Subject: Small robot arm for our inspection cells

Hello,

We make bench-top inspection cells and sell them by catalogue to labs, colleges and small shops. We need a six-axis collaborative robot arm with a two-finger gripper, for people who load the cell by hand today. We expect to build 3,500 a year.

The arm picks parts up to 75 mm wide and 3 kg from the table, fingers down, and turns them before a camera. It must carry 5 kg, gripper and sensor included, at 850 mm from the base axis. Every joint should reach 150° per second. The base and the last joint must turn 300° each way. We need ±0.05 mm repeatability, and the arm must measure forces at the tool. A snatch of 125 N at the tool face must do no damage.

It works beside people without a fence, so it must notice a collision and stop. If power fails it must hold its load, yet a trapped person must be able to push it away.

Our cabinet gives 48 V DC, 200 W on average, and an RS-485 line. The table has four M8 threads on a 132 mm circle and two 8 mm pins on 126 mm. The tool face must follow ISO 9409-1-50-4-M6, with an eight-pin M8 socket beside it. The gripper also carries our inspection sensor, 45 x 45 x 84 mm and 220 g, looking along the fingers. Protection is IP54.

Complete with gripper it may weigh 25 kg. Customers must be able to change a joint with hand keys.

We are a machine-building shop and assemble by hand at benches. We can't heat-treat castings.

Regards,
Head of product

The designer's answer:

**What the stretched arm asks**

The worst static case is the arm level, with the load at its end. I choose links of 425 and 392.2 mm and a wrist offset of 99.7 mm, which puts the tool 917 mm from the shoulder axis when it points down. Turned outward, it puts the fingertips at 1,090 mm, and the payload then asks 49 N x 1.09 m = 53 Nm. I estimate 14 kg of arm beyond the shoulder, centred 0.45 m out, which adds 62 Nm. The shoulder therefore holds 115 Nm. A 125 N snatch at the tool face, 0.96 m out, makes that 120 + 62 = 182 Nm, which the structure and the brake must bear.

The elbow sees about 52 Nm. At wrist 1 the same pose puts the 5 kg at the fingertips, 270 mm from the axis: 13 Nm, or about 15 Nm with the wrist's own weight.

**Six joints from two sizes**

I could put the wrist motors behind the elbow and drive the wrist by belts. Three small motors weigh 0.41 kg, and moving them 0.43 m inward saves only 1.7 Nm of the 115. Motors in the joints win.

One joint size throughout would be simplest. But the large motor and gear weigh 1.87 kg against 0.55 kg for the small, so three large wrists add 4 kg at about 0.85 m. That is 33 Nm more at the shoulder, and it breaks the 25 kg limit. So there are two sizes of one T-shaped module: three large, 118 mm across, and three small, 77 mm. Each has its output at one end, a lid at the other and a port at the side.

For ±0.05 mm the gear can't have backlash: one arc minute at 917 mm is already 0.27 mm. That rules out ordinary planetary gears. I buy strain wave units, 101:1, with a crossed roller bearing built in. At the base that bearing takes the 182 Nm as tilt, about 2 kN a side over its 89 mm race.

| Joint | Worst static torque | Rated / peak | Motor x ratio, before losses |
|---|---|---|---|
| Shoulder | 115 Nm | 67 / 150 Nm | 1.4 Nm x 101 = 141 Nm |
| Elbow | 52 Nm | 67 / 150 Nm | 141 Nm |
| Wrist 1 | 15 Nm | 7.8 / 28 Nm | 0.3 Nm x 101 = 30 Nm |

These motor torques are for steady running; for seconds the boards give at least a third more current. The base lifts nothing and uses the large module. Wrist 2 sees slightly less than wrist 1, and wrist 3 only the load's offset from its own axis. At 180°/s the motors turn at 3,030 rpm. Each joint has one magnetic encoder on the motor shaft and one on the output, so the gear's wind-up is seen.

**Housings, tubes and their connections**

The housings are die-cast in A380, which needs no heat treatment. Three slides form the gear end, the lid end and the port, with 1.2 to 1.5° draft, and the bores are then machined. The elbow piece is a hollow bend that no steel core can leave, so it is sand cast in A356 and comes treated from the foundry.

The arm tubes are extruded 6061, 86 and 74 mm across with 3 mm walls. Strength doesn't decide this: 182 Nm gives less than 15 MPa in the upper tube. Stiffness does. The payload bends the upper tube by about 0.12 mm at the tool, and a 50 mm tube of the same wall would give 0.66 mm. Turned ends are welded on, and their joint faces and holes are cut afterwards, so welding distortion doesn't reach them.

Large connections are two lips drawn together by a split V-ring with two M5 screws. Dowels of 4 and 3 mm let each close one way only. The same clamp on a small joint would have a neck of 23 mm radius, while the gear's output screws need 25 mm. The wrists therefore use a spigot in a collar, with eight radial M3 screws at uneven angles.

The foot is forged 6061, turned and milled, with pockets over the four table bolts.

**Holding the load, and letting go of a person**

A plain friction brake would need a magnet that overcomes the clamping spring, 215 N in the large joint. Instead a 6 mm pin rises into the path of a three-armed star on the motor shaft, and its solenoid only works against a spring of about 0.5 N. The star sits between two friction washers and slips at 215 N x 2 faces x 0.35 x 15.1 mm = 2.3 Nm, which is 230 Nm at the joint before the gear's own friction adds to it. That holds the 182 Nm snatch if the friction coefficient, worn linings included, stays above 0.30, which is to be tested. The small joints slip at about 44 Nm. In the large joints the pin runs in a bronze bush in a polyurethane buffer, which softens the blow.

The price is sag. The motor can turn 120° before an arm meets the pin, so the joint can drop 1.2°. At full stretch that is 23 mm at the fingertips from the shoulder, 14 mm from the elbow and 6 mm from wrist 1, and these add up to 43 mm, enough to crush a hand under the gripper. The shoulder's clutch can slip as far again in stopping the fall, as the load takes up half its torque. Before the arm is sold, the control box therefore needs a reserve battery, so that the motors hold on and lift each joint, by 1.2° at most, until an arm of its star can rest on the pin; its size has to be worked out. After a stop, too, the box may cut the arm's power only once this lift is done.

**Wires through joints that turn**

Power and bus run through a steel tube in each hollow motor shaft and simply twist. A slip ring would add contacts to every joint. The wires are tied near the lid at one end and at the next board or in the foot at the other, so the plugs see none of the turn. I estimate the twist in wrist 2 at 3,300° per metre, close to what I expect the wire to bear. A life test must settle it; if the wire fails, wrist 2 must turn less.

The gripper and sensor cables can't follow. Two of 3.9 mm need 7.8 mm side by side, and the small tube's bush leaves 6.8 mm. They run outside, held by four straps and two stick-on saddles, with a loop for each joint from the elbow outward. Slack behind the foot feeds the base and the shoulder.

**The tool end**

The tool flange is also the force sensor: a 7075 hub on four spokes, 5 x 5 mm, with strain gauges. With 125 N at the fingertips the spokes see 23 Nm and about 175 MPa, where 7075-T6 yields at about 500 MPa. An O-ring closes the gap round the flange and carries a little force past the gauges, so it must be calibrated out.

The gripper is bought. With its coupling it weighs about 1.1 kg, and the inspection sensor with its angle bracket 0.26 kg, which leaves 3.6 kg for the part.

**Building and opening it**

The motor shaft's two ball bearings go on it by their inner rings before it enters the housing. Shaft, adapter plate and gear enter from the output end; brake, encoders and boards follow from the lid end. The modules are then joined from the foot upward, each harness being threaded while its connection is open. The rubber rings over the connections slide aside for service. Customers need a 4 mm key for the clamps and small keys for wrists and lids.

**Where it stands against the brief**

- Payload and reach: fingers down at the table it reaches 920 mm, so 850 mm is met. 5 kg is met on peak torque, with 115 of 150 Nm at the shoulder and 15 of 28 Nm at wrist 1. Long holds at full stretch exceed the shoulder's rated torque, and long holds with the tool level exceed that of the first two wrists, so the work cycle must avoid both. The buyer has yet to say whether it can; the gears' life must then be worked out, and larger gears fitted if it falls short.
- Part of 3 kg and 75 mm: met on payload, with 3.6 kg left, and on stroke, with 85 mm; the grip on a smooth part is to be tested.
- Speed: 400 W at 1.4 Nm gives the large joints 162°/s, where 150°/s is asked; to be tested under load.
- Turning range: met, 360° each way at base and last joint. Near the ends the outside cables bend tightly, which shortens their life, and software must keep the tool off the arm. If the cables wear out too soon on test, their loops must grow.
- Repeatability, force measurement and collision stop: to be tested.
- 125 N snatch: to be tested. Tubes, sensor and brake bear it by calculation. At full stretch it puts 182 Nm on the shoulder gear, over its 150 Nm for repeated peaks, but units of size 25 at this ratio are commonly allowed about 280 Nm in a rare shock. The one bought must be allowed all that the brake lets through: 230 Nm plus the gear's own friction, to be measured at the joint.
- Holding without power: missed until the battery is in, because of the sag above; the brakes then hold the load.
- Pushing a dead arm away: missed. It takes at least 250 N sideways at the tool and 575 N at 400 mm from the base, and there is no hand release. Before the arm is sold it needs a button within a trapped person's reach that, while held, lets the motors carry the arm's weight from the battery and yield to a push; the force this still takes has to be tested. It must open the gripper too, whose self-locking worm can't be pushed back. The model still lacks this button, the reserve battery and the lift before power is cut.
- Mass: met, 21.7 kg of 25 kg.
- 48 V and RS-485: met for the arm's own boards. Gripper and inspection sensor need 24 V, so the control box needs a converter, which isn't in the model yet. 200 W: to be tested.
- IP54: to be tested. Lids have foam gaskets, a PTFE ring closes each running gap, and a rubber cover closes the foot.
- Table, tool face, socket and inspection sensor: met, with M8 bolts on 132 mm, 8 mm holes on 126 mm, four M6 on 50 mm, eight contacts and a bracket for the 45 x 45 x 84 mm sensor.
- Joint change with hand keys: met for the screws. Cable ties must be cut as well, and a spare joint must come with its own harness threaded.
- 3,500 a year: the processes suit it; not costed.

design.py (build123d, millimetres) builds the pieces and their assembly, and ends with product, the parts list, where each made piece names the folder of its shop programs. Its other words: bodies: what moves as one, the first standing still; joins: how the copies of a body hold; joints: a tree, each at 0 in the pose drawn; stops: copies that meet at the end of a range; loops: pins that close a linkage; couples: gears, screws, belts and cables; followers: pushed along until they touch; springs: their two ends; order: each copy with the way it comes from, and how far; show: about six seconds of the product at work; stands: false if it is held, hung or bolted down; mounted: what a wall, door or bench holds; part_of: the larger machine; yearly: how many are made in a year; spec: the ratings, loads, sizes and flows of such a product; drives: what moves each axis; tools: tool points with their payload; unit: two parts of one bought reducer or screw; harnesses: wires and cables with their ends, holds and runs, cut to length. Part 1 of 3:

FILE: design.py
"""Six-axis collaborative arm, 5 kg at 850 mm, with a two-finger gripper.

Joint pieces are drawn in their module's frame: Z is the joint's axis and points to the lid,
X points out of the side port, and the origin is where the two meet.
"""

from functools import cache
from math import asin, cos, degrees, pi, radians, sin, sqrt, tan
from types import SimpleNamespace as Sizes

from build123d import *


# Links
SHOULDER_HEIGHT = 162.5
UPPER_ARM = 425
FOREARM = 392.2
UPPER_ARM_ASIDE, FOREARM_ASIDE, WRIST_ASIDE = 138, 7, 133.3  # from axis 1
WRIST_LINK = 99.7
TOOL_LINK = 99.6

POSE = {"base": 0, "shoulder": 16, "elbow": 66.5, "wrist 1": 7.5, "wrist 2": 90, "wrist 3": 15}
TRAVEL = 360
RATIO = 101

# Fits and edges, on the radius
LEAD = 0.3  # lead-in chamfer
SLIP = 0.015  # pilots of the gear
EASY = 0.04  # spigots that go in by hand
BOND = 0.025  # glue line
TIGHT = 0.015  # press fits, ground into reamed
TUBE_TIGHT = 0.035  # the steel cable tubes in their aluminium flanges, which grow more when warm
RUBBER_TIGHT = 0.05  # rubber backs of the lip seals
SEAT = 0.005  # k6 under ball bearings, H6 round them
TRACK = 0.05  # h11 under a lip seal, so that the bearing passes over it
STOCK = 0.5  # left on die castings for machining
DRAFT = 1.5
TAPER, PORT_TAPER = tan(radians(DRAFT)), tan(radians(1.2))

# Screws; all but those of the lids come precoated with threadlocker
PITCH = {2: 0.4, 3: 0.5, 4: 0.7, 5: 0.8, 6: 1, 7.3: 1, 8: 1.25}  # 7.3 takes an M6 wire insert
CLEARANCE = {2: 2.2, 3: 3.4, 4: 4.5, 5: 5.5, 6: 6.6, 8: 8.5}
HEAD = {2: 3.8, 3: 5.5, 4: 7, 5: 8.5, 6: 10, 8: 13}
KEY = {2: 1.5, 3: 2.5, 4: 3, 5: 4, 6: 5, 8: 6}
BUTTON_D, BUTTON_H = 5.7, 1.65
SUNK_D = 6.72

# Clamped connection: two lips with sloping backs in a split V-ring
WIDE_BAND, BAND_T, BAND_STRETCH = 12, 1.3, 0.02
LIP_T, FLANK = 1.6, tan(radians(20))
CLAMP_W, CLAMP_GAP, CLAMP_SEAT, CLAMP_BORE, CLAMP_SLOT = 11.6, 2, 5, 8.8, 6
CLAMP_SCREW, CLAMP_THREAD = (5, 16), 11  # tightened to 4 Nm, which is 4.5 kN
DOWELS, DOWEL_L, DOWEL_DEEP = (4, 3), 8, 4.2  # a thick and a thin one, so that a connection closes one way only
DOWEL_FLOAT = 0.3  # each way, in the thin dowel's slot


def clamped(r):
    """The radii of a clamped connection under a band of radius r."""
    return Sizes(r=r, screw=r - 6.5, lip=r - 12, neck=r - 15.5, dowel=r - 18.5, bore=r - 22)


LARGE_CLAMP, FOREARM_CLAMP = clamped(59), clamped(45)

# Screwed connection: a spigot in a collar, with radial M3 screws
NARROW_BAND = 7.5
SPIGOT_R = 33.5
BUTTON_ANGLES, SUNK_ANGLES = (0, 90, 180, 270), (40, 135, 225, 320)  # uneven, so that a connection closes one way only
RADIAL_THREAD = 7
BUTTON_SEAT_R, BUTTON_BORE, SINK_D = 35.3, 6, 7.9

# The two modules. Their plugs (kind, x, y, angle): power and bus from the cable tube, the same from the port, motor, encoders,
# and on the large board the fused pairs that pass shoulder and elbow. Their code rings: pole width and pole pairs of the master track.
# Their wave springs: inner and outer radius, strip, newtons as fitted. The arms of their brake stars: width at root and tip, root fillet.
LARGE = Sizes(
    name="Large", r=59, wall=3, face=UPPER_ARM_ASIDE / 2, band=WIDE_BAND, shoulder=63, rim=47, slope=17,
    blend=(4.5, 6, 9.5, 13.5, 17, 15, 2),
    lid_rows=((56, 58.6, 0, 12.5), (63.5, 57.6, -0.1, 8.5), (69, 55.2, -0.3, 5.5), (72.5, 51, -0.5, 3.5), (74, 44, -0.7, 3)),
    lid_wall=2.4, lid_seat=3.5, lid_screw=12,
    gear_r=55, rigid_r=42.5, flex_r=31.5, race_r=44.5, gear_front=-60.5, ring_front=-48.5, hat_t=3.3,
    screw=4, screws=12, gear_circle=51, output_circle=38.5, gear_screw=35, output_screw=25,
    flange_pilot=2, flange_dish=(31, 3), cam_w=9, seal_w=4, shaft_seal_r=16, tube_seal_r=13,
    adapter_t=5, adapter_hub_r=22, shelf_t=6.5, gear_o_ring=(90, 1.5), flange_o_ring=(66, 1),
    stator_r=38, coil_r=36, air_r=22.5, magnet_bore_r=16, stator=(-18.5, 6.5), stack=(-14, 2),
    shaft_r=12.5, tube_r=10, tube_wall=2, bearing=(25, 37, 7), rear_bearing=6, tube_bearing=(20, 27, 4), hub_shoulder=0.9,
    brake_r=17.5, nut_af=32, arm=(9, 2.4, 12), pin_r=42, solenoid_r=43.8, boss_w=15, boss_to=42.2, boss_core=(44, 7), brake_at=105,
    clutch_spring=(13, 17, 0.5, 215), bearing_spring=(16.3, 18.3, 0.6, 130),  # the brake's nut is set for a slip of 230 Nm
    motor_ring=(1.5, 64), output_ring=(2, 32),
    post_r=50, post_from=50, posts=(45, 135, 225, 315), heat_posts=(275, 300), board_r=54, notch=(45, -35, 28), reader_at=255,
    plugs=(("VH 2 side", -42, -3, 90), ("GH 2 side", -38, 7, 90), ("VH 2", 34.5, 2, 90), ("GH 2", 34.5, 12, 90), ("VH 3", 28, -23, 90), ("SH 8", -10, -37.5, 165),
           ("Nano-Fit 2x2", 21, 2, 180)),
    reader_plug=("SH 8", -12.5, -47, 165), lead_at=-27, guard=18, guard_r=44.2, guard_step=1, ties=(8, -21),
    bundle=3.6, grip=17, rated=67, peak=150, amps=9)
SMALL = Sizes(
    name="Small", r=38.5, wall=2.5, face=59.5, band=NARROW_BAND, shoulder=WRIST_LINK - 59.5, rim=31.5, slope=18,
    blend=(2.5, 3.6, 6.5, 9.5, 12, 10, 2),
    lid_rows=((39, 38.5, -0.1, 11), (46, 37.6, -0.4, 6), (51.5, 35.6, -0.8, 2.5), (55.5, 31.5, -1.3, 0.5), (57.5, 24.5, -1.6, 0)),
    lid_wall=2, lid_seat=2, lid_screw=6,
    gear_r=35, rigid_r=25, flex_r=17.6, race_r=26.5, gear_front=-50.5, ring_front=-43, hat_t=2.5,
    screw=3, screws=8, gear_circle=32, output_circle=22, gear_screw=25, output_screw=20,
    flange_pilot=2, flange_dish=(17, 3.5), cam_w=6, seal_w=3, shaft_seal_r=10.5, tube_seal_r=7,
    adapter_t=3.5, adapter_hub_r=15, shelf_t=5.5, gear_o_ring=(54, 1), flange_o_ring=(37, 0.6),
    stator_r=25, coil_r=23.5, air_r=15, magnet_bore_r=10, stator=(-21, -4), stack=(-16.5, -8.5),
    shaft_r=7.5, tube_r=5, tube_wall=1, bearing=(15, 24, 5), rear_bearing=-3, tube_bearing=(10, 15, 4), hub_shoulder=0.5,
    brake_r=11.5, nut_af=21, arm=(6, 3, 5), pin_r=28.5, solenoid_r=28.5, boss_w=10, boss_to=38, boss_core=(30.8, 6), brake_at=120,
    clutch_spring=(8, 11, 0.23, 65), bearing_spring=(10.3, 11.8, 0.3, 50),  # the brake's nut is set for a slip of 45 Nm
    motor_ring=(2, 32), output_ring=(1.28, 32),
    post_r=31, post_from=29, posts=(60, 180, 300), heat_posts=(), board_r=35, notch=(28, -46, 46), reader_at=240,
    plugs=(("Nano-Fit 2x3", -19, 5.5, 0), ("GH 2", -17, -3.5, 90), ("Nano-Fit 2x2", 16, 0, 0), ("GH 2", 17, 9, 90), ("Nano-Fit 3", 16.5, -14, 180),
           ("SH 8", -10.5, -18, 150)),
    reader_plug=("SH 8", -15, -26, 150), lead_at=-38, guard=25, guard_r=28.8, guard_step=0, ties=(10, -24),
    bundle=2.8, grip=13, rated=7.8, peak=28, amps=2)
WRIST_1_SHOULDER, WRIST_2_SHOULDER = 47, WRIST_ASIDE - FOREARM_ASIDE - SMALL.face  # their ports are longer than that of wrist 3
PORT_UNDER = 0.2  # the port is this much slimmer than the barrel
BLEND_STEP, BLEND_SINK = 13, 0.15
PORT_RIBS = (70, 110, 250, 290)
RIB_W, POST_W, LEAD_NOTCH_W, GUARD_T = 2.5, 6.4, 7, 1.8
GEAR_BACK, SEAL_BACK = -26.5, -28.5
WEAR_T, WEAR_LIP, WEAR_L, WEAR_PRESS = 1.5, 0.6, 3.5, 0.25
GASKET_T, GASKET_W, GASKET_SET = 3, 2.5, 2
LID_SKIRT, LID_PLAY = 1.5, 0.15  # the bead reaches down over the housing
BEAD_ROWS = ((0, 1.7), (2.6, 1.5), (4.4, 0.8), (5.6, -1.2))  # height over the lid's edge, stand-out
LID_PANEL = Sizes(wide=21, low=20, high=37, proud=(1, 0.45))  # on the tall side of the small lid
WELL_W = 6.8

# Brake, encoders and boards, alike in both modules
WASHER_T, LINING_T, COLLAR_T, NUT_T, NUT_PITCH = 1, 0.8, 3.5, 2.5, 0.75
STAR_T, STAR_ARMS = 1.5, 3
CLUTCH_SPRING = Sizes(turns=4, free=5.5, fitted=3)  # 0.2 of wear costs 8% of the slip torque
BEARING_SPRING = Sizes(turns=1, free=2.5, fitted=1.5)
PIN_D, PIN_PLAY, PIN_L, PIN_GUIDE, PIN_STROKE = 6, 0.04, 12, 12.7, 3
PIN_SPRING = Sizes(wire=0.25, outer=3.3, coils=18, free=15.5, fitted=8.5)  # 0.27 N with the brake set, 0.47 N released; pin and armature weigh 0.03 N
PIN_BUSH = Sizes(outside=7.2, seat=8, foot=2)
BUFFER = Sizes(bore=7, outside=11, long=6, deep=6.5)
PIN_POCKET_D, PIN_POCKET = 3.6, PIN_SPRING.fitted + PIN_L - PIN_GUIDE
SOLENOID = Sizes(deep=10, wide=14, high=17.5, bore=5, floor=1.5, armature=9, rod=1.5, screws=10)
FLAT = 0.6  # depth of the driving flats on the motor shaft
HUB_GRIP, HUB_SETTING, MAGNET_T, HUB_T = 3, 0.3, 1.5, 0.8
TUBE_BEARING_FLOAT = 0.3  # room under its outer ring, so that it takes none of the shaft's thrust
CODE_RING_W, TRACKS_APART = 6.6, {1.28: 3.6, 1.5: 3.6, 2: 4}  # by pole width
LONG_SPACER, SHORT_SPACER, LID_STANDOFF, SPACER_AF, SPACER_STUD, SPACER_SEAT = 25, 5, 15, 5, 5, 7
READER_T, BOARD_T, BOARD_HOLE, READER_GAP = 1, 1.6, 3.2, 1.3
READER_NOTCH = (16, 10)
HEAT_PLATE_T, HEAT_THREAD = 2, 7
GAP_PAD = Sizes(at=(8, -23.5), long=22, wide=20, free=2, fitted=1.6)
BUSH_WALL, BUSH_L, BUSH_RIM = 0.6, 5, 0.8
RELIEF = Sizes(hole=9.5, flats=8.7, play=0.04, head=11.5, high=1.5, barb=0.35, nose=1.4, bore=6.4, slit=2.4, finger=(2.4, 4), notch=(0.6, 3), tip=1.2)
TIE_HOLE, TIE_WEB, TIE_RUN = 2.8, 1.8, 9


def code_radii(pole, pairs):
    """Inner and outer radius of a nonius ring, whose reader lies midway between its two tracks."""
    middle = round(pole * pairs / pi - TRACKS_APART[pole] / 2, 2)
    return middle - CODE_RING_W / 2, middle + CODE_RING_W / 2


def stack_up(m):
    """Adds the heights along a module's axis that follow from its sizes."""
    m.band_edge = m.band / 2 - m.face if m is LARGE else m.band - m.face
    m.mouth = m.band_edge + WEAR_LIP + 0.2
    m.wear_r = m.gear_r + 0.15 + WEAR_T
    m.head_seat = m.screw + 0.5 - m.face
    m.tube_front = m.flange_dish[1] + 0.8 - m.face
    m.cam = m.gear_front + 0.7
    m.shaft_front = m.cam + m.seal_w + 0.5
    m.cam_back = m.shaft_front + m.cam_w + 1
    m.nose_r, m.tail_r = m.shaft_r - 0.5, m.shaft_r - 0.75
    m.shelf = GEAR_BACK + m.adapter_t
    m.shelf_top = m.shelf + m.shelf_t
    m.gear_thread = m.shelf_t + 2.5
    m.cup_r = m.stator_r + m.wall
    m.ceiling = m.stator[1] + 1
    m.deck = m.ceiling + m.wall
    m.collar = m.rear_bearing + m.bearing[2]
    m.hub_top = m.collar + 1.5
    m.star = m.collar + COLLAR_T + LINING_T
    m.pin_boss = m.star - 1
    m.pin_floor = m.pin_boss - PIN_GUIDE
    m.washer = m.star + STAR_T + LINING_T
    m.nut = m.washer + WASHER_T + CLUTCH_SPRING.fitted
    m.tail = m.nut + NUT_T + 0.1
    m.motor_hub = m.tail + HUB_SETTING
    m.tube_seat = m.motor_hub + HUB_GRIP + 0.5
    m.output_hub = m.tube_seat + m.tube_bearing[2]
    m.magnets = m.output_hub + 0.4 + HUB_T
    m.reader = m.magnets + MAGNET_T + READER_GAP
    m.post = m.reader - LONG_SPACER
    m.solenoid = m.reader - SOLENOID.high
    m.board = m.reader + READER_T + SHORT_SPACER
    m.standoff_top = m.board + BOARD_T + LID_STANDOFF
    m.heat_plate = m.board - GAP_PAD.fitted - HEAT_PLATE_T
    m.lid_edge = m.rim - LID_SKIRT
    m.lead = m.stator[1] - 2


stack_up(LARGE)
stack_up(SMALL)
MODULES = {m.name: m for m in (LARGE, SMALL)}

# Foot: four M8 bolts on 132 mm, and two 8 mm locating holes
FOOT_R, FOOT_SKIRT, FOOT_BLEND, FOOT_ROOM_R, FOOT_ROOF = 74.5, 17, 12, 53, 77
FOOT_TOP = SHOULDER_HEIGHT - LARGE.face
FOOT_SHOULDER = FOOT_TOP - WIDE_BAND / 2
BOLT_CIRCLE, BOLT_SEAT, BOLT_BORE, BOLT_L = 66, 12, 14, 25
POCKET_FLOOR, POCKET_R, POCKET_FLARE = 20, 7.5, 52
LOCATOR_CIRCLE, LOCATOR_D, LOCATOR_DEEP = 63, 8, 10
GLAND_D, GLAND_Z, GLAND_FACE, GLAND_SPOT = 16, 30, 68, 25
EARTH_R = 45
COVER_R, COVER_DEEP, COVER_T, COVER_TIGHT = 57.5, 8, 3, 0.3
TIE_MOUNT = Sizes(long=15, wide=9.5, high=7, floor=2)

# Tubes and elbow piece
UPPER_TUBE = Sizes(r=43, bore=40, land=10, flare=27)
FOREARM_TUBE = Sizes(r=37, bore=34, land=11, flare=20)
WRIST_FLARE, WRIST_BORE_R = 8, 24
TUBE_SPIGOT, TUBE_SEAT = 10, 0.5
ELBOW_FACE = UPPER_ARM_ASIDE - FOREARM_ASIDE - LARGE.face
ELBOW_PORT, ELBOW_WALL, ELBOW_END_WALL, ELBOW_SECTIONS = 74, 4.5, 5, 7
UPPER_TUBE_L = UPPER_ARM - 2 * (LARGE.face + UPPER_TUBE.flare)
FOREARM_TUBE_L = FOREARM - ELBOW_PORT - FOREARM_TUBE.flare - WRIST_1_SHOULDER - NARROW_BAND - WRIST_FLARE

# Tool end; its face is ISO 9409-1-50-4-M6
TOOL_R, TOOL_STEP = 38, 6.5
ISO_R, ISO_RECESS_R, ISO_RECESS, ISO_CIRCLE, ISO_PIN, ISO_THREAD = 31.5, 15.75, 6.2, 25, 6, 8
INSERT_D, INSERT_L = 7.3, 7.5
FLANGE_T, SENSOR_SLIT, SENSOR_T, SENSOR_HUB_R, SENSOR_RING_R, SPOKE_W = 12, 2, 5, 13, 25, 5
SENSOR_CIRCLE, LEDGE_T, FOIL_T = 28.3, 5, 0.3
SENSOR_TOP = FLANGE_T + SENSOR_SLIT + SENSOR_T - TOOL_LINK
LEDGE = SENSOR_TOP + LEDGE_T
TOOL_O_RING, TOOL_SEAL_Z, TOOL_GAP = (61, 1.5), 9 - TOOL_LINK, 0.25
TOOL_BOARD_R, TOOL_BOARD_SCREWS, FOIL_LEADS, TOOL_TIE = 32.5, (0, 90, 180), (0, 8), (-9, 0)
BOARD_WASHER = Sizes(bore=3.2, outside=7, thick=0.5)  # keeps the tracks off the ledge
TOOL_BOARD_Z = LEDGE + BOARD_WASHER.thick
TOOL_PLUGS = (("XH 2", -21, -8, 90), ("GH 2", -20, 7, 90), ("SH 14", 0, 21, 0), ("PH 8", 2, -16, 0))  # power, bus, gauges, socket
SOCKET_D, SOCKET_Z, SOCKET_FACE, SOCKET_FLAT = 8, -68, 37, 12

# Gripper, measured from the tool face
COUPLING_R, COUPLING_T, COUPLING_SKIRT = 44, 8, 5
COUPLING_DOWEL_D = ISO_PIN - 0.01  # h8: tight in the coupling, a slip fit in the tool face
GRIPPER_CIRCLE, GRIPPER_FLANGE = 36.5, 3
GRIPPER_ROWS = ((11, 74, 46, 20), (44, 76, 48, 16), (66, 52, 36, 9), (79, 52, 30, 6), (88, 28, 30, 6))  # height, width, depth, corner
OUTER_PIVOT, INNER_PIVOT = (21, 75), (9, 82)
STROKE, FINGER_GAP = 85, 14  # the pads' widest opening; each pad's distance from the middle as drawn
LINK_L, LINK_W, LINK_T, LINK_ANGLE, LINK_PIN, LINK_PLAY = 53, 8, 12, 12, 4, 0.1
LINK_WEB = Sizes(start=11, end=39, wide=20, window=(10, 16))  # the broad middle of an inner link
KNUCKLE = (36, 99)  # where the outer link carries the finger
FINGER_W, FINGER_T, FINGER_TONGUE = 22, 11, 9
HOLDER = Sizes(start=122, heel=132, end=140, long=22, nose=15)
TIP = Sizes(long=30, root=11, end=6)
PAD_T, PAD_RIM = 1.2, 1
PIVOT_HEAD, TIP_SCREWS, COVER_SCREW_Z, COVER_SEAM = 6, (5.5, 6), 33, 0.6
FINGER_TRAVEL = [round(degrees(asin(sin(radians(LINK_ANGLE)) + (opening / 2 - FINGER_GAP) / LINK_L)) - LINK_ANGLE, 1) for opening in (0, STROKE)]
OUTLET = Sizes(r=52, high=14, start=122, end=195, aim=185, root=(48, 1), sleeve=(6.5, 5, 18))  # the lug that the cable leaves by, and its sleeve

# Inspection sensor, on an angle bracket before the gripper
CAMERA = Sizes(wide=45, high=84, start=-10, back=46, corner=3, bezel=10, lens=20, lamp=7, lamps=28, thread=6)
PLUG = Sizes(d=14, long=30, z=3, turn=145, sleeve=(8, 6, 16))  # the moulded angle plug of its cable
BRACKET = Sizes(base=40, side=60, thick=3, back=25, start=17, high=46, boss=(30, 22), base_screws=(23, 40), side_screws=(20, 26), side_z=43)

# Outside cables and their straps
TOOL_CABLE_D = 3.9
DRESS_D = 2 * TOOL_CABLE_D
STRAP_W, STRAP_T = 22, 1.5
UPPER_STRAPS, FOREARM_STRAPS = (112, 310), (113, 267)
UPPER_CLOCKS, FOREARM_CLOCKS = (95, 65), (45, 60)  # where round the tube the cables pass under each strap
STRAP_SLANTS = (15, -25, 0, 0)  # and at what angle to the tube
SADDLE = Sizes(wide=13, high=4, foot=1.5, bridge=9, slot=(3, 1.3))  # a stick-on tie mount
WRIST_2_SADDLE = Sizes(clock=110, x=53, slant=15)  # on top of the port
WRIST_3_SADDLE = Sizes(clock=278, z=20, slant=30)  # behind the barrel

UP = (Align.CENTER, Align.CENTER, Align.MIN)
DOWN = (Align.CENTER, Align.CENTER, Align.MAX)
ALONG_X = Rot(0, 90, 0)
FLIP, ROLL = Rot(0, 180, 0), Rot(180, 0, 0)


# Sketches and features that many pieces share


def section(*corners, about=Plane.XZ):
    """Half section of a round piece, through corners (radius, height) or (radius, height, chamfer)."""
    points = []
    for before, corner, after in zip(corners[-1:] + corners, corners, corners[1:] + corners[:1]):
        here = Vector(corner[:2])
        points += [here + (Vector(p[:2]) - here).normalized() * corner[2] for p in (before, after)] if corner[2:] else [here]
    with BuildSketch(about) as half:
        with BuildLine():
            Polyline(*points, close=True)
        make_face()
    return half.sketch


def port_section(*corners):
    """The same, about the X axis."""
    return section(*corners, about=Plane.ZX)


def turned(*corners):
    with BuildPart() as piece:
        revolve(section(*corners), Axis.Z)
    return piece.part


def ring(inner, outer, high, z=0):
    return turned((inner, z), (outer, z), (outer, z + high), (inner, z + high))


def polar(r, angle, z=0):
    return Rot(0, 0, angle) * Pos(r, 0, z)


def spaced(count, start=0):
    return [start + k * 360 / count for k in range(count)]


def circle_of(count, r, z, start=0):
    return [polar(r, angle, z) for angle in spaced(count, start)]


def from_below(places):
    return [at * FLIP for at in places]


def radial(angles, r, z):
    """Places round a cylinder, each with its Z pointing outward."""
    return [polar(r, angle, z) * ALONG_X for angle in angles]


def spigot_threads(z):
    return radial(BUTTON_ANGLES + SUNK_ANGLES, SPIGOT_R, z)


def drilled(d, deep):
    Cylinder(d / 2, deep, align=DOWN, mode=Mode.SUBTRACT)


def spot_faced(d, high):
    Cylinder(d / 2, high, align=UP, mode=Mode.SUBTRACT)


def tap_drill_depth(d, deep):
    return deep + 2 * PITCH[d]


def tapped(d, deep):
    drilled(d, deep)
    drilled(d - PITCH[d], tap_drill_depth(d, deep))


def lip(c, face, way):
    """Corners of a clamp lip, from its joint face to the shoulder that lies in the direction way."""
    root = LIP_T + (c.lip - c.neck) * FLANK
    return (c.lip, face, LEAD), (c.lip, face + way * LIP_T), (c.neck, face + way * root), (c.neck, face + way * WIDE_BAND / 2)


def lip_waste(c, face, way):
    """Corners of what is turned off a casting to leave that lip."""
    far, out = c.r + 5, face - 5 * way
    return (0, out), (0, face), *lip(c, face, way), (far, face + way * WIDE_BAND / 2), (far, out)


def dowel_places(c, face):
    """The place of each dowel, by its diameter."""
    return {d: face * at for d, at in zip(DOWELS, circle_of(2, c.dowel, 0))}


def dowel_slot():
    """It points at the thick dowel, so that the distance between the two needs no close tolerance."""
    with BuildSketch() as slot:
        SlotCenterToCenter(2 * DOWEL_FLOAT, min(DOWELS))
    return slot.sketch


def dowel_holes(c, face, slotted=False):
    """One face of each connection is slotted."""
    for d, at in dowel_places(c, face).items():
        if slotted and d == min(DOWELS):
            extrude(at * dowel_slot(), -DOWEL_DEEP, mode=Mode.SUBTRACT)
        else:
            with Locations(at):
                drilled(d, DOWEL_DEEP)


def collar_holes(middle):
    """Plain and countersunk holes by turns round a collar."""
    with Locations(*[middle * at for at in radial(BUTTON_ANGLES, BUTTON_SEAT_R, 0)]):
        drilled(CLEARANCE[3], 3)
        spot_faced(BUTTON_BORE, 3)
    with Locations(*[middle * at for at in radial(SUNK_ANGLES, SMALL.r - BAND_T + (SINK_D - SUNK_D) / 2, 0)]):
        drilled(CLEARANCE[3], 6)
        Cone(1, SINK_D / 2, SINK_D / 2 - 1, align=DOWN, mode=Mode.SUBTRACT)
        spot_faced(SINK_D, 1)


def tilted(z, tilt, x=0):
    return Plane(Pos(x, 0, z) * Rot(0, -tilt, 0))


def oval(z, r, x, tilt):
    """A tilted section that is a circle of radius r seen along Z."""
    with BuildSketch(tilted(z, tilt, x)) as sketch:
        Ellipse(r / cos(radians(tilt)), r)
    return sketch.sketch


def rib(z, angle, inner, outer, wide):
    """Top face of a radial rib or boss with round ends."""
    with BuildSketch(Plane(polar((inner + outer) / 2, angle, z))) as top:
        SlotCenterToCenter(outer - inner, wide)
    return top.sketch


# Housings


def port_face(m, shoulder):
    return shoulder + (m.band / 2 if m is LARGE else m.band)


def blend(m, side):
    """The soft crease between barrel and port, on the lid's side (1) or the output's (-1)."""
    sizes = m.blend[:0:-1] + m.blend
    with BuildPart() as crease:
        for k, size in enumerate(sizes, 1 - len(m.blend)):
            port, barrel = m.r - PORT_UNDER - BLEND_SINK, m.r - BLEND_SINK
            y = port * sin(radians(k * BLEND_STEP))
            x, z = sqrt(barrel**2 - y**2), side * sqrt(port**2 - y**2)
            with BuildSketch(Plane.XZ.offset(y)):
                with BuildLine():
                    arc = TangentArc((x + size, z), (x, z + side * size), tangent=(-1, 0))
                    Polyline(arc @ 1, (x - 2, z - 2 * side), arc @ 0)
                make_face()
        loft()
    return crease.part


def tee(m, low, high, port):
    """The outside of a housing, with the barrel from low to high."""
    with BuildPart() as body:
        with Locations((0, 0, low)):
            Cylinder(m.r, high - low, align=UP, rotation=(0, 0, 180))
        with BuildSketch(Plane(ALONG_X)):
            Circle(m.r - PORT_UNDER)
        extrude(amount=port)
        add([blend(m, side) for side in (1, -1)])
    return body.part


@cache
def gear_room(name):
    """What the slide from the output end forms, with the pin that cores the brake boss."""
    m = MODULES[name]
    top, seat_r = m.hub_top + 1, m.bearing[1] / 2
    cone = lambda r, low, high: ((r, low), (r - (high - low) * TAPER, high))
    hub = ((seat_r + 3, m.ceiling), (seat_r + 2.7, m.rear_bearing)) if m.rear_bearing < m.ceiling else ()
    (core_at, core_d), core_top = m.boss_core, m.pin_floor - m.wall
    with BuildPart() as room:
        revolve(section(
            (0, m.mouth - 2), *cone(m.gear_r - 0.25, m.mouth - 2, m.shelf - STOCK),
            *cone(m.stator_r - 0.3, m.shelf - STOCK, m.stack[1] - STOCK),
            *cone(m.coil_r + 0.6, m.stack[1] - STOCK, m.ceiling), *hub,
            *cone(seat_r - 0.4, m.rear_bearing, m.collar - STOCK), *cone(seat_r - 1.6, m.collar - STOCK, top), (0, top)), Axis.Z)
        with Locations(polar(core_at, m.brake_at)):
            add(turned((0, m.shelf - 1), *cone(core_d / 2, m.shelf - 1, core_top), (0, core_top)))
    return room.part


def lid_room_wall(m):
    top = m.rim + m.r * tan(radians(m.slope))
    return turned((0, m.shelf_top), (m.r - m.wall - (top - m.shelf_top) * TAPER, m.shelf_top), (m.r - m.wall + 2 * TAPER, top + 2), (0, top + 2))


def guard(m, z, inner, outer):
    """Section of the wall that keeps the wires off the brake star."""
    with BuildSketch(Plane.XY.offset(z)) as wall:
        SlotArc(Edge.make_circle((inner + outer) / 2, start_angle=-m.guard, end_angle=m.guard), outer - inner)
    return wall.sketch


def pin_bores(m):
    """Diameter and depth of the bores in the brake's boss: for the pin, or in the large joints for its bush and buffer."""
    return ((PIN_BUSH.seat, PIN_GUIDE), (BUFFER.outside, BUFFER.deep)) if m is LARGE else ((PIN_D, PIN_GUIDE),)


@cache
def lid_room(name):
    """What the slide from the lid end forms: the room round motor cup, posts, brake boss and cable guard."""
    m = MODULES[name]
    hub_r, floor, guard_top = m.bearing[1] / 2 + m.wall, m.shelf_top - 1, m.star + STAR_T + 3
    with BuildPart() as room:
        add(lid_room_wall(m))
        revolve(section((0, floor), (m.cup_r + (m.deck - floor) * TAPER, floor), (m.cup_r, m.deck), (hub_r + 0.3, m.deck),
                        (hub_r, m.hub_top), (0, m.hub_top)), Axis.Z, mode=Mode.SUBTRACT)
        for angle in m.posts + m.heat_posts:
            top = m.post + STOCK if angle in m.posts else m.heat_plate
            extrude(rib(top, angle, m.post_from, m.r, POST_W), floor - top, taper=-DRAFT, mode=Mode.SUBTRACT)
            if m.post_from - POST_W / 2 > m.cup_r:
                extrude(rib(m.ceiling, angle, m.stator_r, m.post_r, RIB_W), floor - m.ceiling, taper=-DRAFT, mode=Mode.SUBTRACT)
        extrude(rib(m.pin_boss, m.brake_at, m.pin_r, m.boss_to, m.boss_w), floor - m.pin_boss, taper=-DRAFT, mode=Mode.SUBTRACT)
        for d, deep in pin_bores(m):
            with BuildSketch(Plane(polar(m.pin_r, m.brake_at, m.pin_boss))):
                Circle(d / 2 - STOCK)
            extrude(amount=STOCK - deep, taper=DRAFT)
        walls = [(guard_top, m.guard_r - GUARD_T / 2, m.guard_r + GUARD_T / 2), (m.deck - m.guard_step, m.cup_r - 1, m.guard_r)]
        for top, inner, outer in walls:
            loft([guard(m, z, inner - (top - z) * TAPER, outer + (top - z) * TAPER) for z in (floor, top)], mode=Mode.SUBTRACT)
        extrude(rib(m.lead - 2, m.lead_at, m.coil_r, m.cup_r, LEAD_NOTCH_W), m.hub_top - m.lead + 2, taper=-DRAFT)
    return room.part


def port_room(m, shoulder):
    """What the slide from the side port forms: its bore, the window to the lid's room, and pockets between ribs."""
    face = port_face(m, shoulder) + STOCK
    out = face + 1
    bore = LARGE_CLAMP.dowel + 0.5 if m is LARGE else SPIGOT_R - 0.3
    with BuildPart() as room:
        revolve(port_section((0, 0), (bore - out * PORT_TAPER, 0), (bore, out), (0, out)), Axis.X)
        if m is LARGE:
            with BuildSketch(Plane.YZ.offset(out)):
                with PolarLocations(LARGE_CLAMP.dowel + 0.3, 2, 90):
                    Circle(max(DOWELS) / 2 + 1.5)
            extrude(amount=-out, taper=-DRAFT, mode=Mode.SUBTRACT)
        add(port_floor(m), mode=Mode.SUBTRACT)
        if m is LARGE:
            add(port_pockets(out))
    return room.part


def port_floor(m):
    """What the port's slide stops on: the gear's wall, the sill over it, and the slide from the lid end."""
    with BuildPart() as floor:
        with Locations((0, 0, m.mouth)):
            Cylinder(m.r - 0.5, -m.mouth, align=UP)
        split(bisect_by=tilted(m.shelf_top + 1, -DRAFT, m.r), keep=Keep.BOTTOM)
        add(lid_room_wall(m))
    return floor.part


def port_pockets(out):
    """Pockets between the neck and the skin of a large port."""
    m, inner = LARGE, LARGE_CLAMP.lip + 0.3
    outer = m.r - m.wall + 0.3
    with BuildPart() as pockets:
        revolve(port_section((inner + out * PORT_TAPER, 0), (outer - out * TAPER, 0), (outer, out), (inner, out)), Axis.X)
        with BuildSketch(Plane(Pos(out, 0, 0) * ALONG_X)):
            with Locations(*[polar((inner + outer) / 2, angle) for angle in PORT_RIBS]):
                Rectangle(2 * (outer - inner), RIB_W)
        extrude(amount=-out, taper=-DRAFT, mode=Mode.SUBTRACT)
        Cylinder(m.r, 4 * m.r, mode=Mode.SUBTRACT)
    return pockets.part


@cache
def housing_casting(name, shoulder):
    m = MODULES[name]
    with BuildPart() as casting:
        add(tee(m, m.mouth - STOCK, 2 * m.r, port_face(m, shoulder) + STOCK))
        split(bisect_by=tilted(m.rim, m.slope), keep=Keep.BOTTOM)
        for room in (gear_room(name), lid_room(name), port_room(m, shoulder)):
            add(room, mode=Mode.SUBTRACT)
    return casting.part


def housing_bores(m):
    """Corners of the bores for wear ring, gear, stator and rear bearing, from the mouth inward."""
    seat_r = m.bearing[1] / 2 + SEAT
    return (
        (m.wear_r, m.mouth, LEAD), (m.wear_r, m.mouth + WEAR_L), (m.gear_r + SLIP, m.mouth + WEAR_L, 0.5), (m.gear_r + SLIP, m.shelf),
        (m.stator_r + BOND, m.shelf, LEAD), (m.stator_r + BOND, m.stack[1]), (seat_r + 2, m.stack[1]), (seat_r + 2, m.rear_bearing - 1.7),
        (seat_r, m.rear_bearing + LEAD), (seat_r, m.collar), (seat_r - 1.2, m.collar), (seat_r - 1.2, m.hub_top + 0.5))


def collar_waste(shoulder):
    """Corners of what is turned off a small port, outside and inside, to leave its collar."""
    face, outer, far = shoulder + NARROW_BAND, SMALL.r - BAND_T, SMALL.r + 5
    return ((SPIGOT_R - 2, face + 5), (SPIGOT_R - 2, shoulder - 0.5), (SPIGOT_R, shoulder - 0.5), (SPIGOT_R, face, LEAD),
            (outer, face, LEAD), (outer, shoulder), (far, shoulder), (far, face + 5))


def housing(m, shoulder):
    face = port_face(m, shoulder)
    with BuildPart() as body:
        add(housing_casting(m.name, shoulder))
        revolve(section((0, m.mouth - 3), (m.r + 3, m.mouth - 3), (m.r + 3, m.mouth), *housing_bores(m), (0, m.hub_top + 0.5)), Axis.Z, mode=Mode.SUBTRACT)
        with Locations(*from_below(circle_of(m.screws, m.gear_circle, m.shelf))):
            tapped(m.screw, m.gear_thread)
        with Locations(*[polar(m.post_r, angle, m.post) for angle in m.posts]):
            tapped(3, SPACER_STUD + 1)
            spot_faced(SPACER_SEAT, 2 * STOCK)
        for at in on_heat_posts(m, m.heat_plate):
            with Locations(at):
                tapped(3, HEAT_THREAD)
        with Locations(polar(m.pin_r, m.brake_at, m.pin_boss)):
            for d, deep in pin_bores(m):
                drilled(d, deep)
        if m is LARGE:
            revolve(port_section(*lip_waste(LARGE_CLAMP, face, -1)), Axis.X, mode=Mode.SUBTRACT)
            dowel_holes(LARGE_CLAMP, Pos(face, 0, 0) * ALONG_X)
        else:
            revolve(port_section(*collar_waste(shoulder)), Axis.X, mode=Mode.SUBTRACT)
            collar_holes(Pos(shoulder + m.band / 2, 0, 0) * ALONG_X)
    return body.part


def make_large_housing():
    return housing(LARGE, LARGE.shoulder)


def make_wrist_1_housing():
    return housing(SMALL, WRIST_1_SHOULDER)


def make_wrist_2_housing():
    return housing(SMALL, WRIST_2_SHOULDER)


def make_wrist_3_housing():
    return housing(SMALL, SMALL.shoulder)


# Lids, gaskets and rings


def lid_dome(m, wall=0):
    """The lid's dome, or with a wall the room in it. Its sections level out from the sloping rim to the crown."""
    first = (m.lid_edge - 2, m.r + 0.5 - wall, 0, m.slope) if wall else (m.lid_edge + 1, m.r + 0.3, 0, m.slope)
    rows = [first]
    for (z, r, x, tilt), lean in zip(m.lid_rows, (5, 15, 32, 58, 85)):
        rows.append((z - wall * sin(radians(lean)), r - wall * cos(radians(lean)), x, tilt))
    with BuildPart() as dome:
        loft([oval(*row) for row in rows])
    return dome.part


def lid_panel(m):
    p = LID_PANEL
    with BuildPart() as panel:
        revolve(section((m.r - 1, p.low), (m.r + p.proud[0], p.low), (m.r + p.proud[1], p.high), (m.r - 1, p.high)), Axis.Z)
        with BuildSketch(Plane.YZ):
            with Locations((0, (p.low + p.high) / 2)):
                Trapezoid(p.wide, p.high - p.low + 2, 90 - DRAFT)
        extrude(amount=-2 * m.r, mode=Mode.INTERSECT)
    return panel.part


def lid_outside(m):
    seat = m.standoff_top + m.lid_seat
    with BuildPart() as body:
        loft([oval(m.lid_edge + z, m.r + out, 0, m.slope) for z, out in BEAD_ROWS])
        add(lid_dome(m))
        if m is SMALL:
            add(lid_panel(m))
        for angle in m.posts:
            extrude(rib(seat, angle, m.post_r, m.r + 2, WELL_W), 20, taper=-4, mode=Mode.SUBTRACT)
    return body.part


def lid_inside(m):
    """The room in the lid, with the rebate that takes the gasket and the housing's rim."""
    with BuildPart() as room:
        add(lid_dome(m, m.lid_wall))
        for angle in m.posts:
            extrude(rib(m.standoff_top, angle, m.post_r, m.r + 2, WELL_W + 1.5 * m.lid_wall), 20, taper=-4, mode=Mode.SUBTRACT)
        loft([oval(m.rim + z, m.r + LID_PLAY - z * TAPER, 0, m.slope) for z in (-LID_SKIRT - 1, GASKET_SET)])
    return room.part


def lid(m):
    with BuildPart() as cap:
        add(lid_outside(m))
        add(lid_inside(m), mode=Mode.SUBTRACT)
        with Locations(*[polar(m.post_r, angle, m.standoff_top + m.lid_seat) for angle in m.posts]):
            drilled(CLEARANCE[3], m.lid_seat)
    return cap.part


def make_large_lid():
    return lid(LARGE)


def make_small_lid():
    return lid(SMALL)


def lid_gasket(m):
    """Self-adhesive, and stuck on the rim; the lid squeezes it by a third."""
    stretch, outer = 1 / cos(radians(m.slope)), m.r - 0.1
    with BuildPart() as gasket:
        with BuildSketch():
            Ellipse(outer * stretch, outer)
            Ellipse((outer - GASKET_W) * stretch, outer - GASKET_W, mode=Mode.SUBTRACT)
        extrude(amount=GASKET_T)
    return gasket.part


def make_large_lid_gasket():
    return lid_gasket(LARGE)


def make_small_lid_gasket():
    return lid_gasket(SMALL)


def flat_ring(r, wide):
    """Stretched onto its seat. The bore is drawn as moulded and the outside flush with the housings"""
    bore = (r - BAND_T) * (1 - BAND_STRETCH)
    return turned((bore, -wide / 2), (r, -wide / 2, LEAD), (r, wide / 2, LEAD), (bore, wide / 2))


def make_large_flat_ring():
    return flat_ring(LARGE_CLAMP.r, WIDE_BAND)


def make_forearm_flat_ring():
    return flat_ring(FOREARM_CLAMP.r, WIDE_BAND)


def make_small_flat_ring():
    return flat_ring(SMALL.r, NARROW_BAND)


def wear_ring(m):
    """Seals the running gap: the edge of the flat ring presses on its raised land, and keeps it in its seat."""
    inner, seat, front, back = m.wear_r - WEAR_T, m.wear_r + 0.04, m.mouth - WEAR_LIP, m.mouth + WEAR_L - 0.2
    land_r, land = m.r - BAND_T + 0.2, m.band_edge - WEAR_PRESS
    return turned((inner, front, LEAD), (land_r, front), (land_r, land), (m.r - 0.1, land), (m.r - 0.1, m.mouth), (seat, m.mouth),
                  (seat, back, LEAD), (inner, back))


def make_large_wear_ring():
    return wear_ring(LARGE)


def make_small_wear_ring():
    return wear_ring(SMALL)


def clamp_section(c):
    """Corners of a clamp's ring. Its V-groove bears on the backs of both lips and clears their tips."""
    inner, root, outer, side = c.neck + 0.5, c.lip + 0.4, c.r - BAND_T, CLAMP_W / 2
    half = lambda r: LIP_T + (c.lip - r) * FLANK
    return ((inner, -side, LEAD), (outer, -side, LEAD), (outer, side, LEAD), (inner, side, LEAD),
            (inner, half(inner)), (root, half(root)), (root, -half(root)), (inner, -half(inner)))


def clamp_half(c):
    with BuildPart() as half:
        revolve(section(*clamp_section(c)), Axis.Z)
        split(bisect_by=Plane.YZ.offset(CLAMP_GAP / 2))
        with Locations(Pos(CLAMP_SEAT, c.screw, 0) * ALONG_X):
            drilled(CLEARANCE[5], CLAMP_SEAT)
            spot_faced(CLAMP_BORE, c.r)
        with BuildSketch(Plane.YZ.offset(CLAMP_SEAT)):
            SlotCenterPoint((c.r, 0), (c.screw, 0), CLAMP_SLOT)
        extrude(amount=c.r, mode=Mode.SUBTRACT)
        with Locations(Pos(CLAMP_GAP / 2, -c.screw, 0) * ALONG_X * FLIP):
            tapped(5, CLAMP_THREAD)
    return half.part


def make_large_clamp_half():
    return clamp_half(LARGE_CLAMP)


def make_forearm_clamp_half():
    return clamp_half(FOREARM_CLAMP)


# The drive inside a module


def output_screw_places(m, z):
    return from_below(circle_of(m.screws, m.output_circle, z, 180 / m.screws))


def output_flange(m):
    front, back = -m.face, m.gear_front + m.flange_pilot
    dish_r, dish = m.flange_dish
    mouth_r = m.tube_r - m.tube_wall
    spigot = (SPIGOT_R - EASY, front, 0.5), (SPIGOT_R - EASY, m.band_edge)
    with BuildPart() as flange:
        revolve(section(
            (mouth_r, front + dish, 0.5), (dish_r - dish, front + dish), (dish_r, front), *(lip(LARGE_CLAMP, front, 1) if m is LARGE else spigot),
            (m.gear_r, m.band_edge), (m.gear_r, back, 0.5), (m.rigid_r + SLIP, back, LEAD), (m.rigid_r + SLIP, m.gear_front),
            (m.tube_r - TUBE_TIGHT, m.gear_front, LEAD), (m.tube_r - TUBE_TIGHT, m.tube_front), (mouth_r, m.tube_front)), Axis.Z)
        with Locations(*output_screw_places(m, m.head_seat)):
            drilled(CLEARANCE[m.screw], m.gear_front - m.head_seat)
            spot_faced(HEAD[m.screw] + 0.5, m.screw + 1)
        if m is LARGE:
            dowel_holes(LARGE_CLAMP, Pos(0, 0, front) * ROLL, slotted=True)
        else:
            with Locations(*spigot_threads(front + m.band / 2)):
                tapped(3, RADIAL_THREAD)
    return flange.part


def make_large_output_flange():
    return output_flange(LARGE)


def make_small_output_flange():
    return output_flange(SMALL)


def cable_tube(m):
    inner, back = m.tube_r - m.tube_wall, m.reader + READER_T
    return turned((inner, m.tube_front), (m.tube_r, m.tube_front, LEAD), (m.tube_r, back, LEAD), (inner, back, LEAD))


def make_large_cable_tube():
    return cable_tube(LARGE)


def make_small_cable_tube():
    return cable_tube(SMALL)


def adapter_plate(m):
    """The front bearing floats in it on a wave spring, which holds the shaft against the rear bearing's shoulder."""
    back, floor, seal = GEAR_BACK + m.bearing[2], GEAR_BACK - BEARING_SPRING.fitted, SEAL_BACK - m.seal_w
    front, seat_r, outer = seal - 1, m.bearing[1] / 2 + SEAT, m.gear_r - 0.1
    with BuildPart() as plate:
        revolve(section(
            (m.shaft_r + 1, front), (m.adapter_hub_r, front, 0.5), (m.adapter_hub_r, GEAR_BACK), (outer, GEAR_BACK, LEAD), (outer, m.shelf, 0.5),
            (m.stator_r + BOND - SLIP, m.shelf), (m.stator_r + BOND - SLIP, back, LEAD), (seat_r, back, LEAD), (seat_r, floor),
            (m.shaft_seal_r, floor, LEAD), (m.shaft_seal_r, seal), (m.shaft_r + 1, seal)), Axis.Z)
        with Locations(*circle_of(m.screws, m.gear_circle, m.shelf)):
            drilled(CLEARANCE[m.screw], m.adapter_t)
    return plate.part


def make_large_adapter_plate():
    return adapter_plate(LARGE)


def make_small_adapter_plate():
    return adapter_plate(SMALL)


def shaft_flats(m):
    """Distance from the axis, start and end of the flats for wave generator and pressure washer."""
    return (m.nose_r - FLAT, m.shaft_front, m.cam_back), (m.shaft_r - FLAT, m.washer - LINING_T, m.tail)


def motor_shaft(m):
    bore, seat, stop, back = m.tube_r + 0.5, m.shaft_r + SEAT, m.shaft_r + 1.3, m.motor_hub + HUB_GRIP
    front_stop, rotor, rotor_r = GEAR_BACK + m.bearing[2], m.stack[0] - 1, m.magnet_bore_r - BOND
    with BuildPart() as shaft:
        revolve(section(
            (bore, m.shaft_front), (m.nose_r + TIGHT, m.shaft_front, LEAD), (m.nose_r + TIGHT, m.cam_back), (m.shaft_r - TRACK, m.cam_back, 0.2),
            (m.shaft_r - TRACK, GEAR_BACK - 1), (seat, GEAR_BACK - 0.5), (seat, front_stop),
            (stop, front_stop), (stop, rotor - 2), (rotor_r + 1.2, rotor - 2), (rotor_r + 1.2, rotor), (rotor_r, rotor), (rotor_r, m.stack[1] + 1.5, LEAD),
            (stop, m.stack[1] + 1.5), (stop, m.rear_bearing), (seat, m.rear_bearing), (seat, m.tail, LEAD),
            (m.tail_r - SLIP, m.tail), (m.tail_r - SLIP, back, LEAD), (bore, back)), Axis.Z)
        for x, low, high in shaft_flats(m):
            with Locations((x, 0, low)):
                Box(2, 2 * m.shaft_r, high - low, align=(Align.MIN, Align.CENTER, Align.MIN), mode=Mode.SUBTRACT)
    return shaft.part


def make_large_motor_shaft():
    return motor_shaft(LARGE)


def make_small_motor_shaft():
    return motor_shaft(SMALL)


def brake_collar(m):
    bore, neck, top = m.shaft_r + SEAT + BOND, m.shaft_r + 1.4, m.collar + COLLAR_T
    return turned((bore, m.collar, LEAD), (neck, m.collar), (neck, top - 1.5), (m.brake_r, top - 1.5, LEAD), (m.brake_r, top), (bore, top))


def make_large_brake_collar():
    return brake_collar(LARGE)


def make_small_brake_collar():
    return brake_collar(SMALL)


def friction_washer(m):
    return ring(m.shaft_r + 0.15, m.brake_r, LINING_T)


def make_large_friction_washer():
    return friction_washer(LARGE)


def make_small_friction_washer():
    return friction_washer(SMALL)


def pressure_washer(m):
    """Its flat keeps it from turning against the wave spring."""
    with BuildPart() as washer:
        Cylinder(m.brake_r, WASHER_T, align=UP)
        with BuildSketch():
            Circle(m.shaft_r + 0.15)
            split(bisect_by=Plane.YZ.offset(m.shaft_r - FLAT + 0.1), keep=Keep.BOTTOM)
        extrude(amount=WASHER_T, mode=Mode.SUBTRACT)
    return washer.part


def make_large_pressure_washer():
    return pressure_washer(LARGE)


def make_small_pressure_washer():
    return pressure_washer(SMALL)


def brake_star(m):
    """The clutch can't cushion the blow of the star's own mass. A small star's arm takes it by bending; a large star's arm
    reaches past the pin's middle, strikes with its flank, and shares it with the pin's buffer."""
    tip, root, end, fillet_r = m.solenoid_r - SOLENOID.rod / 2 - 0.65, m.arm[0] / 2, m.arm[1] / 2, m.arm[2]
    start = sqrt(m.brake_r**2 - root**2) - 0.5
    with BuildPart() as star:
        with BuildSketch() as plan:
            Circle(m.brake_r)
            with PolarLocations(0, STAR_ARMS, 180 / STAR_ARMS):
                Polygon((start, -root), (tip, -end), (tip, end), (start, root), align=None)
            fillet([v for v in plan.vertices() if abs(v.Y) > 1 and Vector(v).length < m.brake_r + 1], fillet_r)
            fillet([v for v in plan.vertices() if Vector(v).length > tip], 0.8)
            Circle(m.shaft_r + 0.15, mode=Mode.SUBTRACT)
        extrude(amount=STAR_T)
    return star.part


def make_large_brake_star():
    return brake_star(LARGE)


def make_small_brake_star():
    return brake_star(SMALL)


def make_brake_pin():
    """Guided to just under the star, with its spring inside. The solenoid's rod only bears on its top."""
    r, pocket = PIN_D / 2 - PIN_PLAY, PIN_POCKET - PIN_L
    return turned((0, pocket), (PIN_POCKET_D / 2, pocket), (PIN_POCKET_D / 2, -PIN_L), (r, -PIN_L, LEAD), (r, 0, LEAD), (0, 0))

def make_brake_pin_bush():
    """Guides the pin of a large joint. It rocks on its foot, and its top lies in a polyurethane buffer that holds it in."""
    bore, outer, foot = PIN_D / 2, PIN_BUSH.outside / 2, PIN_BUSH.seat / 2 - EASY
    return turned((bore, 0), (foot, 0, 0.6), (foot, PIN_BUSH.foot), (outer, PIN_BUSH.foot), (outer, PIN_GUIDE, 0.2), (bore, PIN_GUIDE, 0.2))


def make_brake_spring():
    return ring(PIN_SPRING.outer / 2 - PIN_SPRING.wire, PIN_SPRING.outer / 2, PIN_SPRING.fitted)


def motor_encoder_hub(m):
    """Holds the cable tube's floating bearing and the motor encoder's ring. It is of steel, which grows as the shaft does, and is bonded
    on the shaft's tail in a fixture that stands on the long spacers and sets the readers' gap."""
    seat_r, (inner, outer) = m.tube_bearing[1] / 2 + SEAT, code_radii(*m.motor_ring)
    web, floor = m.output_hub - 1.2, m.tube_seat - TUBE_BEARING_FLOAT
    return turned(
        (m.tail_r, m.motor_hub, LEAD), (seat_r + 2.5, m.motor_hub, LEAD), (seat_r + 2.5, web), (outer + 1, web, LEAD), (outer + 1, m.magnets + 1),
        (outer + BOND, m.magnets + 1), (outer + BOND, m.magnets), (inner, m.magnets), (inner, m.output_hub),
        (seat_r, m.output_hub, LEAD), (seat_r, floor), (m.tail_r, floor))


def make_large_motor_encoder_hub():
    return motor_encoder_hub(LARGE)


def make_small_motor_encoder_hub():
    return motor_encoder_hub(SMALL)


def output_encoder_hub(m):
    """Its shoulder bears on the tube bearing's inner ring alone."""
    bore, (inner, outer), top = m.tube_r + SLIP, code_radii(*m.output_ring), m.magnets + MAGNET_T
    shoulder = bore + m.hub_shoulder
    return turned((bore, m.output_hub, 0.2), (shoulder, m.output_hub), (shoulder, m.magnets - HUB_T), (outer, m.magnets - HUB_T),
                  (outer, m.magnets), (inner - BOND, m.magnets), (inner - BOND, top, LEAD), (bore, top))


def make_large_output_encoder_hub():
    return output_encoder_hub(LARGE)


def make_small_output_encoder_hub():
    return output_encoder_hub(SMALL)


def relief_hole(play=0):
    """The hole with two flats that a strain relief snaps into."""
    with BuildSketch() as hole:
        Circle(RELIEF.hole / 2 - play)
        Rectangle(RELIEF.head, RELIEF.flats - 2 * play, mode=Mode.INTERSECT)
    return hole.sketch


def relief_bore():
    """The strain relief's bore, with the slit that lets the ring close as it snaps in."""
    r, top = RELIEF, BOARD_T + RELIEF.high
    with BuildPart() as room:
        with BuildSketch(Plane.XY.offset(top)):
            Circle(r.bore / 2)
            Rectangle(r.slit, r.head, align=(Align.CENTER, Align.MAX))
        extrude(amount=-top - r.nose, taper=-DRAFT)
    return room.part


def strain_relief(m):
    """A slit ring that snaps into the drive board. The wires pass it loosely, and once threaded they are tied to the notch of its finger:
    just under the lid, so that they have the module's whole length to twist in."""
    r, top, tie = RELIEF, BOARD_T + RELIEF.high, BOARD_T + m.grip
    (thick, wide), (notch, notch_l), front = r.finger, r.notch, m.bundle / 2 + 0.1
    back, low, high = front + thick, tie - notch_l / 2, tie + notch_l / 2
    with BuildPart() as relief:
        revolve(section((0, -r.nose), (r.hole / 2 - 0.4, -r.nose), (r.hole / 2 + r.barb, -0.3), (r.hole / 2 + r.barb, 0), (0, 0)), Axis.Z)
        Box(r.head, r.flats - 2 * r.play, 2 * r.nose, mode=Mode.INTERSECT)
        extrude(relief_hole(r.play), BOARD_T)
        revolve(section((0, BOARD_T), (r.head / 2, BOARD_T), (r.head / 2, top), (0, top)), Axis.Z)
        with BuildSketch(Plane.YZ):
            root = r.bore / 2 + 0.1
            Polygon((root, top), (root + 2, top), (back, low - r.tip), (back, low), (back - notch, low), (back - notch, high), (back, high),
                    (back, high + r.tip), (front + notch, high + r.tip), (front, high), (front, low), align=None)
        extrude(amount=wide / 2, both=True)
        add(relief_bore(), mode=Mode.SUBTRACT)
    return relief.part


def make_large_strain_relief():
    return strain_relief(LARGE)


def make_small_strain_relief():
    return strain_relief(SMALL)


def joint_board(m, thick, drive):
    """A round board, cut back on the port's side where the wires come up.

    The drive board has a notch for the encoder lead, and holes for the strain relief and two cable ties;
    the encoder board has holes for cable tube and solenoid.
    """
    notch_r, start, end = m.notch
    with BuildPart() as board:
        with BuildSketch() as plan:
            Circle(m.board_r)
            Polygon((0, 0), *[polar(2 * m.r, angle).position for angle in (start, end)], align=None, mode=Mode.SUBTRACT)
            Circle(notch_r)
            if drive:
                with Locations(polar(m.board_r, m.reader_at)):
                    Rectangle(2 * READER_NOTCH[1], READER_NOTCH[0], mode=Mode.SUBTRACT)
            fillet([v for v in plan.vertices() if abs(v.Y) > 1], 1.5)
            for angle in m.heat_posts:
                add(rib(0, angle, m.post_r, m.r, POST_W + 1.5), mode=Mode.SUBTRACT)
            with Locations(*[polar(m.post_r, angle) for angle in m.posts]):
                Circle(BOARD_HOLE / 2, mode=Mode.SUBTRACT)
            if drive:
                add(relief_hole(), mode=Mode.SUBTRACT)
                with Locations(*[polar(notch_r - TIE_WEB - TIE_HOLE / 2, angle) for angle in m.ties]):
                    Circle(TIE_HOLE / 2, mode=Mode.SUBTRACT)
            else:
                Circle(m.tube_r + 1, mode=Mode.SUBTRACT)
                with Locations(*[polar(m.solenoid_r, m.brake_at) * at for at in solenoid_screw_places(0)]):
                    Circle(CLEARANCE[2] / 2, mode=Mode.SUBTRACT)
        extrude(amount=thick)
    return board.part


def make_heat_plate():
    """Leads the heat of a large inverter from its gap pad to two posts of the housing."""
    (x, y), half, edge = GAP_PAD.at, GAP_PAD.long / 2 + 1, 4.8
    first, second = (at.position for at in on_heat_posts(LARGE, 0))
    with BuildPart() as plate:
        with BuildSketch() as plan:
            top = y + GAP_PAD.wide / 2 + 1
            Polygon((x + half, top), (x - half, top), (x - half, top - GAP_PAD.wide - 2), first, second, align=None)
            SlotArc(Edge.make_line(first, second), 2 * edge)
            fillet([v for v in plan.vertices() if v.Y > second.Y + 2 * edge], 2)
            with Locations(first, second):
                Circle(CLEARANCE[3] / 2, mode=Mode.SUBTRACT)
        extrude(amount=HEAT_PLATE_T)
    return plate.part


def make_large_encoder_board():
    return joint_board(LARGE, READER_T, False)


def make_small_encoder_board():
    return joint_board(SMALL, READER_T, False)


def make_large_drive_board():
    return joint_board(LARGE, BOARD_T, True)


def make_small_drive_board():
    return joint_board(SMALL, BOARD_T, True)


# Foot, tubes and elbow piece


def bolt_pocket():
    """Plan of the scallop over a foot bolt: round behind the bolt, and flaring outward along X."""
    with BuildSketch() as plan:
        with BuildLine():
            back = CenterArc((0, 0), POCKET_R, 90 + POCKET_FLARE, 180 - 2 * POCKET_FLARE)
            sides = [PolarLine(back @ end, 25, angle) for end, angle in ((0, POCKET_FLARE), (1, -POCKET_FLARE))]
            Line(sides[0] @ 1, sides[1] @ 1)
        make_face()
    return plan.sketch


GLAND_AT = polar(GLAND_FACE, 90, GLAND_Z) * ALONG_X
EARTH_AT, TIE_MOUNT_AT = (polar(EARTH_R, angle, FOOT_ROOF) * FLIP for angle in (135, 270))


def foot_section():
    c = LARGE_CLAMP
    half = section((c.bore, FOOT_TOP, 0.5), *lip(c, FOOT_TOP, -1), (c.r - PORT_UNDER, FOOT_SHOULDER), (FOOT_R, FOOT_SKIRT), (FOOT_R, 0, 0.5),
                   (COVER_R, 0, 0.5), (COVER_R, COVER_DEEP), (COVER_R - 1, COVER_DEEP), (FOOT_ROOM_R, FOOT_ROOF, 2), (c.bore, FOOT_ROOF, 1)).face()
    return half.fillet_2d(FOOT_BLEND, half.vertices().filter_by_position(Axis.Z, FOOT_SKIRT - 1, FOOT_SKIRT + 1))


def make_foot():
    with BuildPart() as foot:
        revolve(foot_section(), Axis.Z)
        for at in circle_of(4, BOLT_CIRCLE, POCKET_FLOOR, 45):
            extrude(at * bolt_pocket(), FOOT_SHOULDER - POCKET_FLOOR, mode=Mode.SUBTRACT)
        with Locations(*circle_of(4, BOLT_CIRCLE, BOLT_SEAT, 45)):
            drilled(CLEARANCE[8], BOLT_SEAT)
            spot_faced(BOLT_BORE, POCKET_FLOOR - BOLT_SEAT)
        with Locations(*from_below(circle_of(2, LOCATOR_CIRCLE, 0))):
            drilled(LOCATOR_D, LOCATOR_DEEP)
        with Locations(GLAND_AT):
            drilled(GLAND_D, GLAND_FACE - FOOT_ROOM_R)
            spot_faced(GLAND_SPOT, 10)
        with Locations(EARTH_AT, TIE_MOUNT_AT):
            tapped(4, 7)
        dowel_holes(LARGE_CLAMP, Pos(0, 0, FOOT_TOP))
    return foot.part


def make_foot_cover():
    """A rubber cup that closes the foot from below"""
    r = COVER_R + COVER_TIGHT
    return turned((0, 0.5), (r, 0.5), (r, COVER_DEEP, 0.6), (r - COVER_T, COVER_DEEP), (r - COVER_T, 0.5 + COVER_T, 1), (0, 0.5 + COVER_T))


def tube(t, long):
    seat = t.bore + TUBE_SEAT
    return turned((seat, 0, LEAD), (t.r, 0), (t.r, long), (seat, long, LEAD), (seat, long - TUBE_SPIGOT - 0.5), (t.bore, long - TUBE_SPIGOT - 1),
                  (t.bore, TUBE_SPIGOT + 1), (seat, TUBE_SPIGOT + 0.5))


def make_upper_tube():
    return tube(UPPER_TUBE, UPPER_TUBE_L)


def make_forearm_tube():
    return tube(FOREARM_TUBE, FOREARM_TUBE_L)


def tube_spigot(t, z):
    """Corners of the end of a fitting that enters a tube."""
    seat = t.bore + TUBE_SEAT - SLIP
    return (t.r, z), (seat, z), (seat, z + TUBE_SPIGOT, 0.5), (seat - 3, z + TUBE_SPIGOT, 0.5)


def flared_end(c, t):
    r = c.r - PORT_UNDER
    inside = tube_spigot(t, t.flare)
    with BuildPart() as end:
        revolve(section((c.bore, 0, 0.5), *lip(c, 0, 1), (r, WIDE_BAND / 2, LEAD), (r, t.land, 1), (t.r, t.flare - 2, 1),
                        *inside, (inside[-1][0], t.flare - 2), (c.bore, WIDE_BAND / 2 + 2)), Axis.Z)
        dowel_holes(c, ROLL, slotted=True)
    return end.part


def make_upper_tube_end():
    return flared_end(LARGE_CLAMP, UPPER_TUBE)


def make_forearm_elbow_end():
    return flared_end(FOREARM_CLAMP, FOREARM_TUBE)
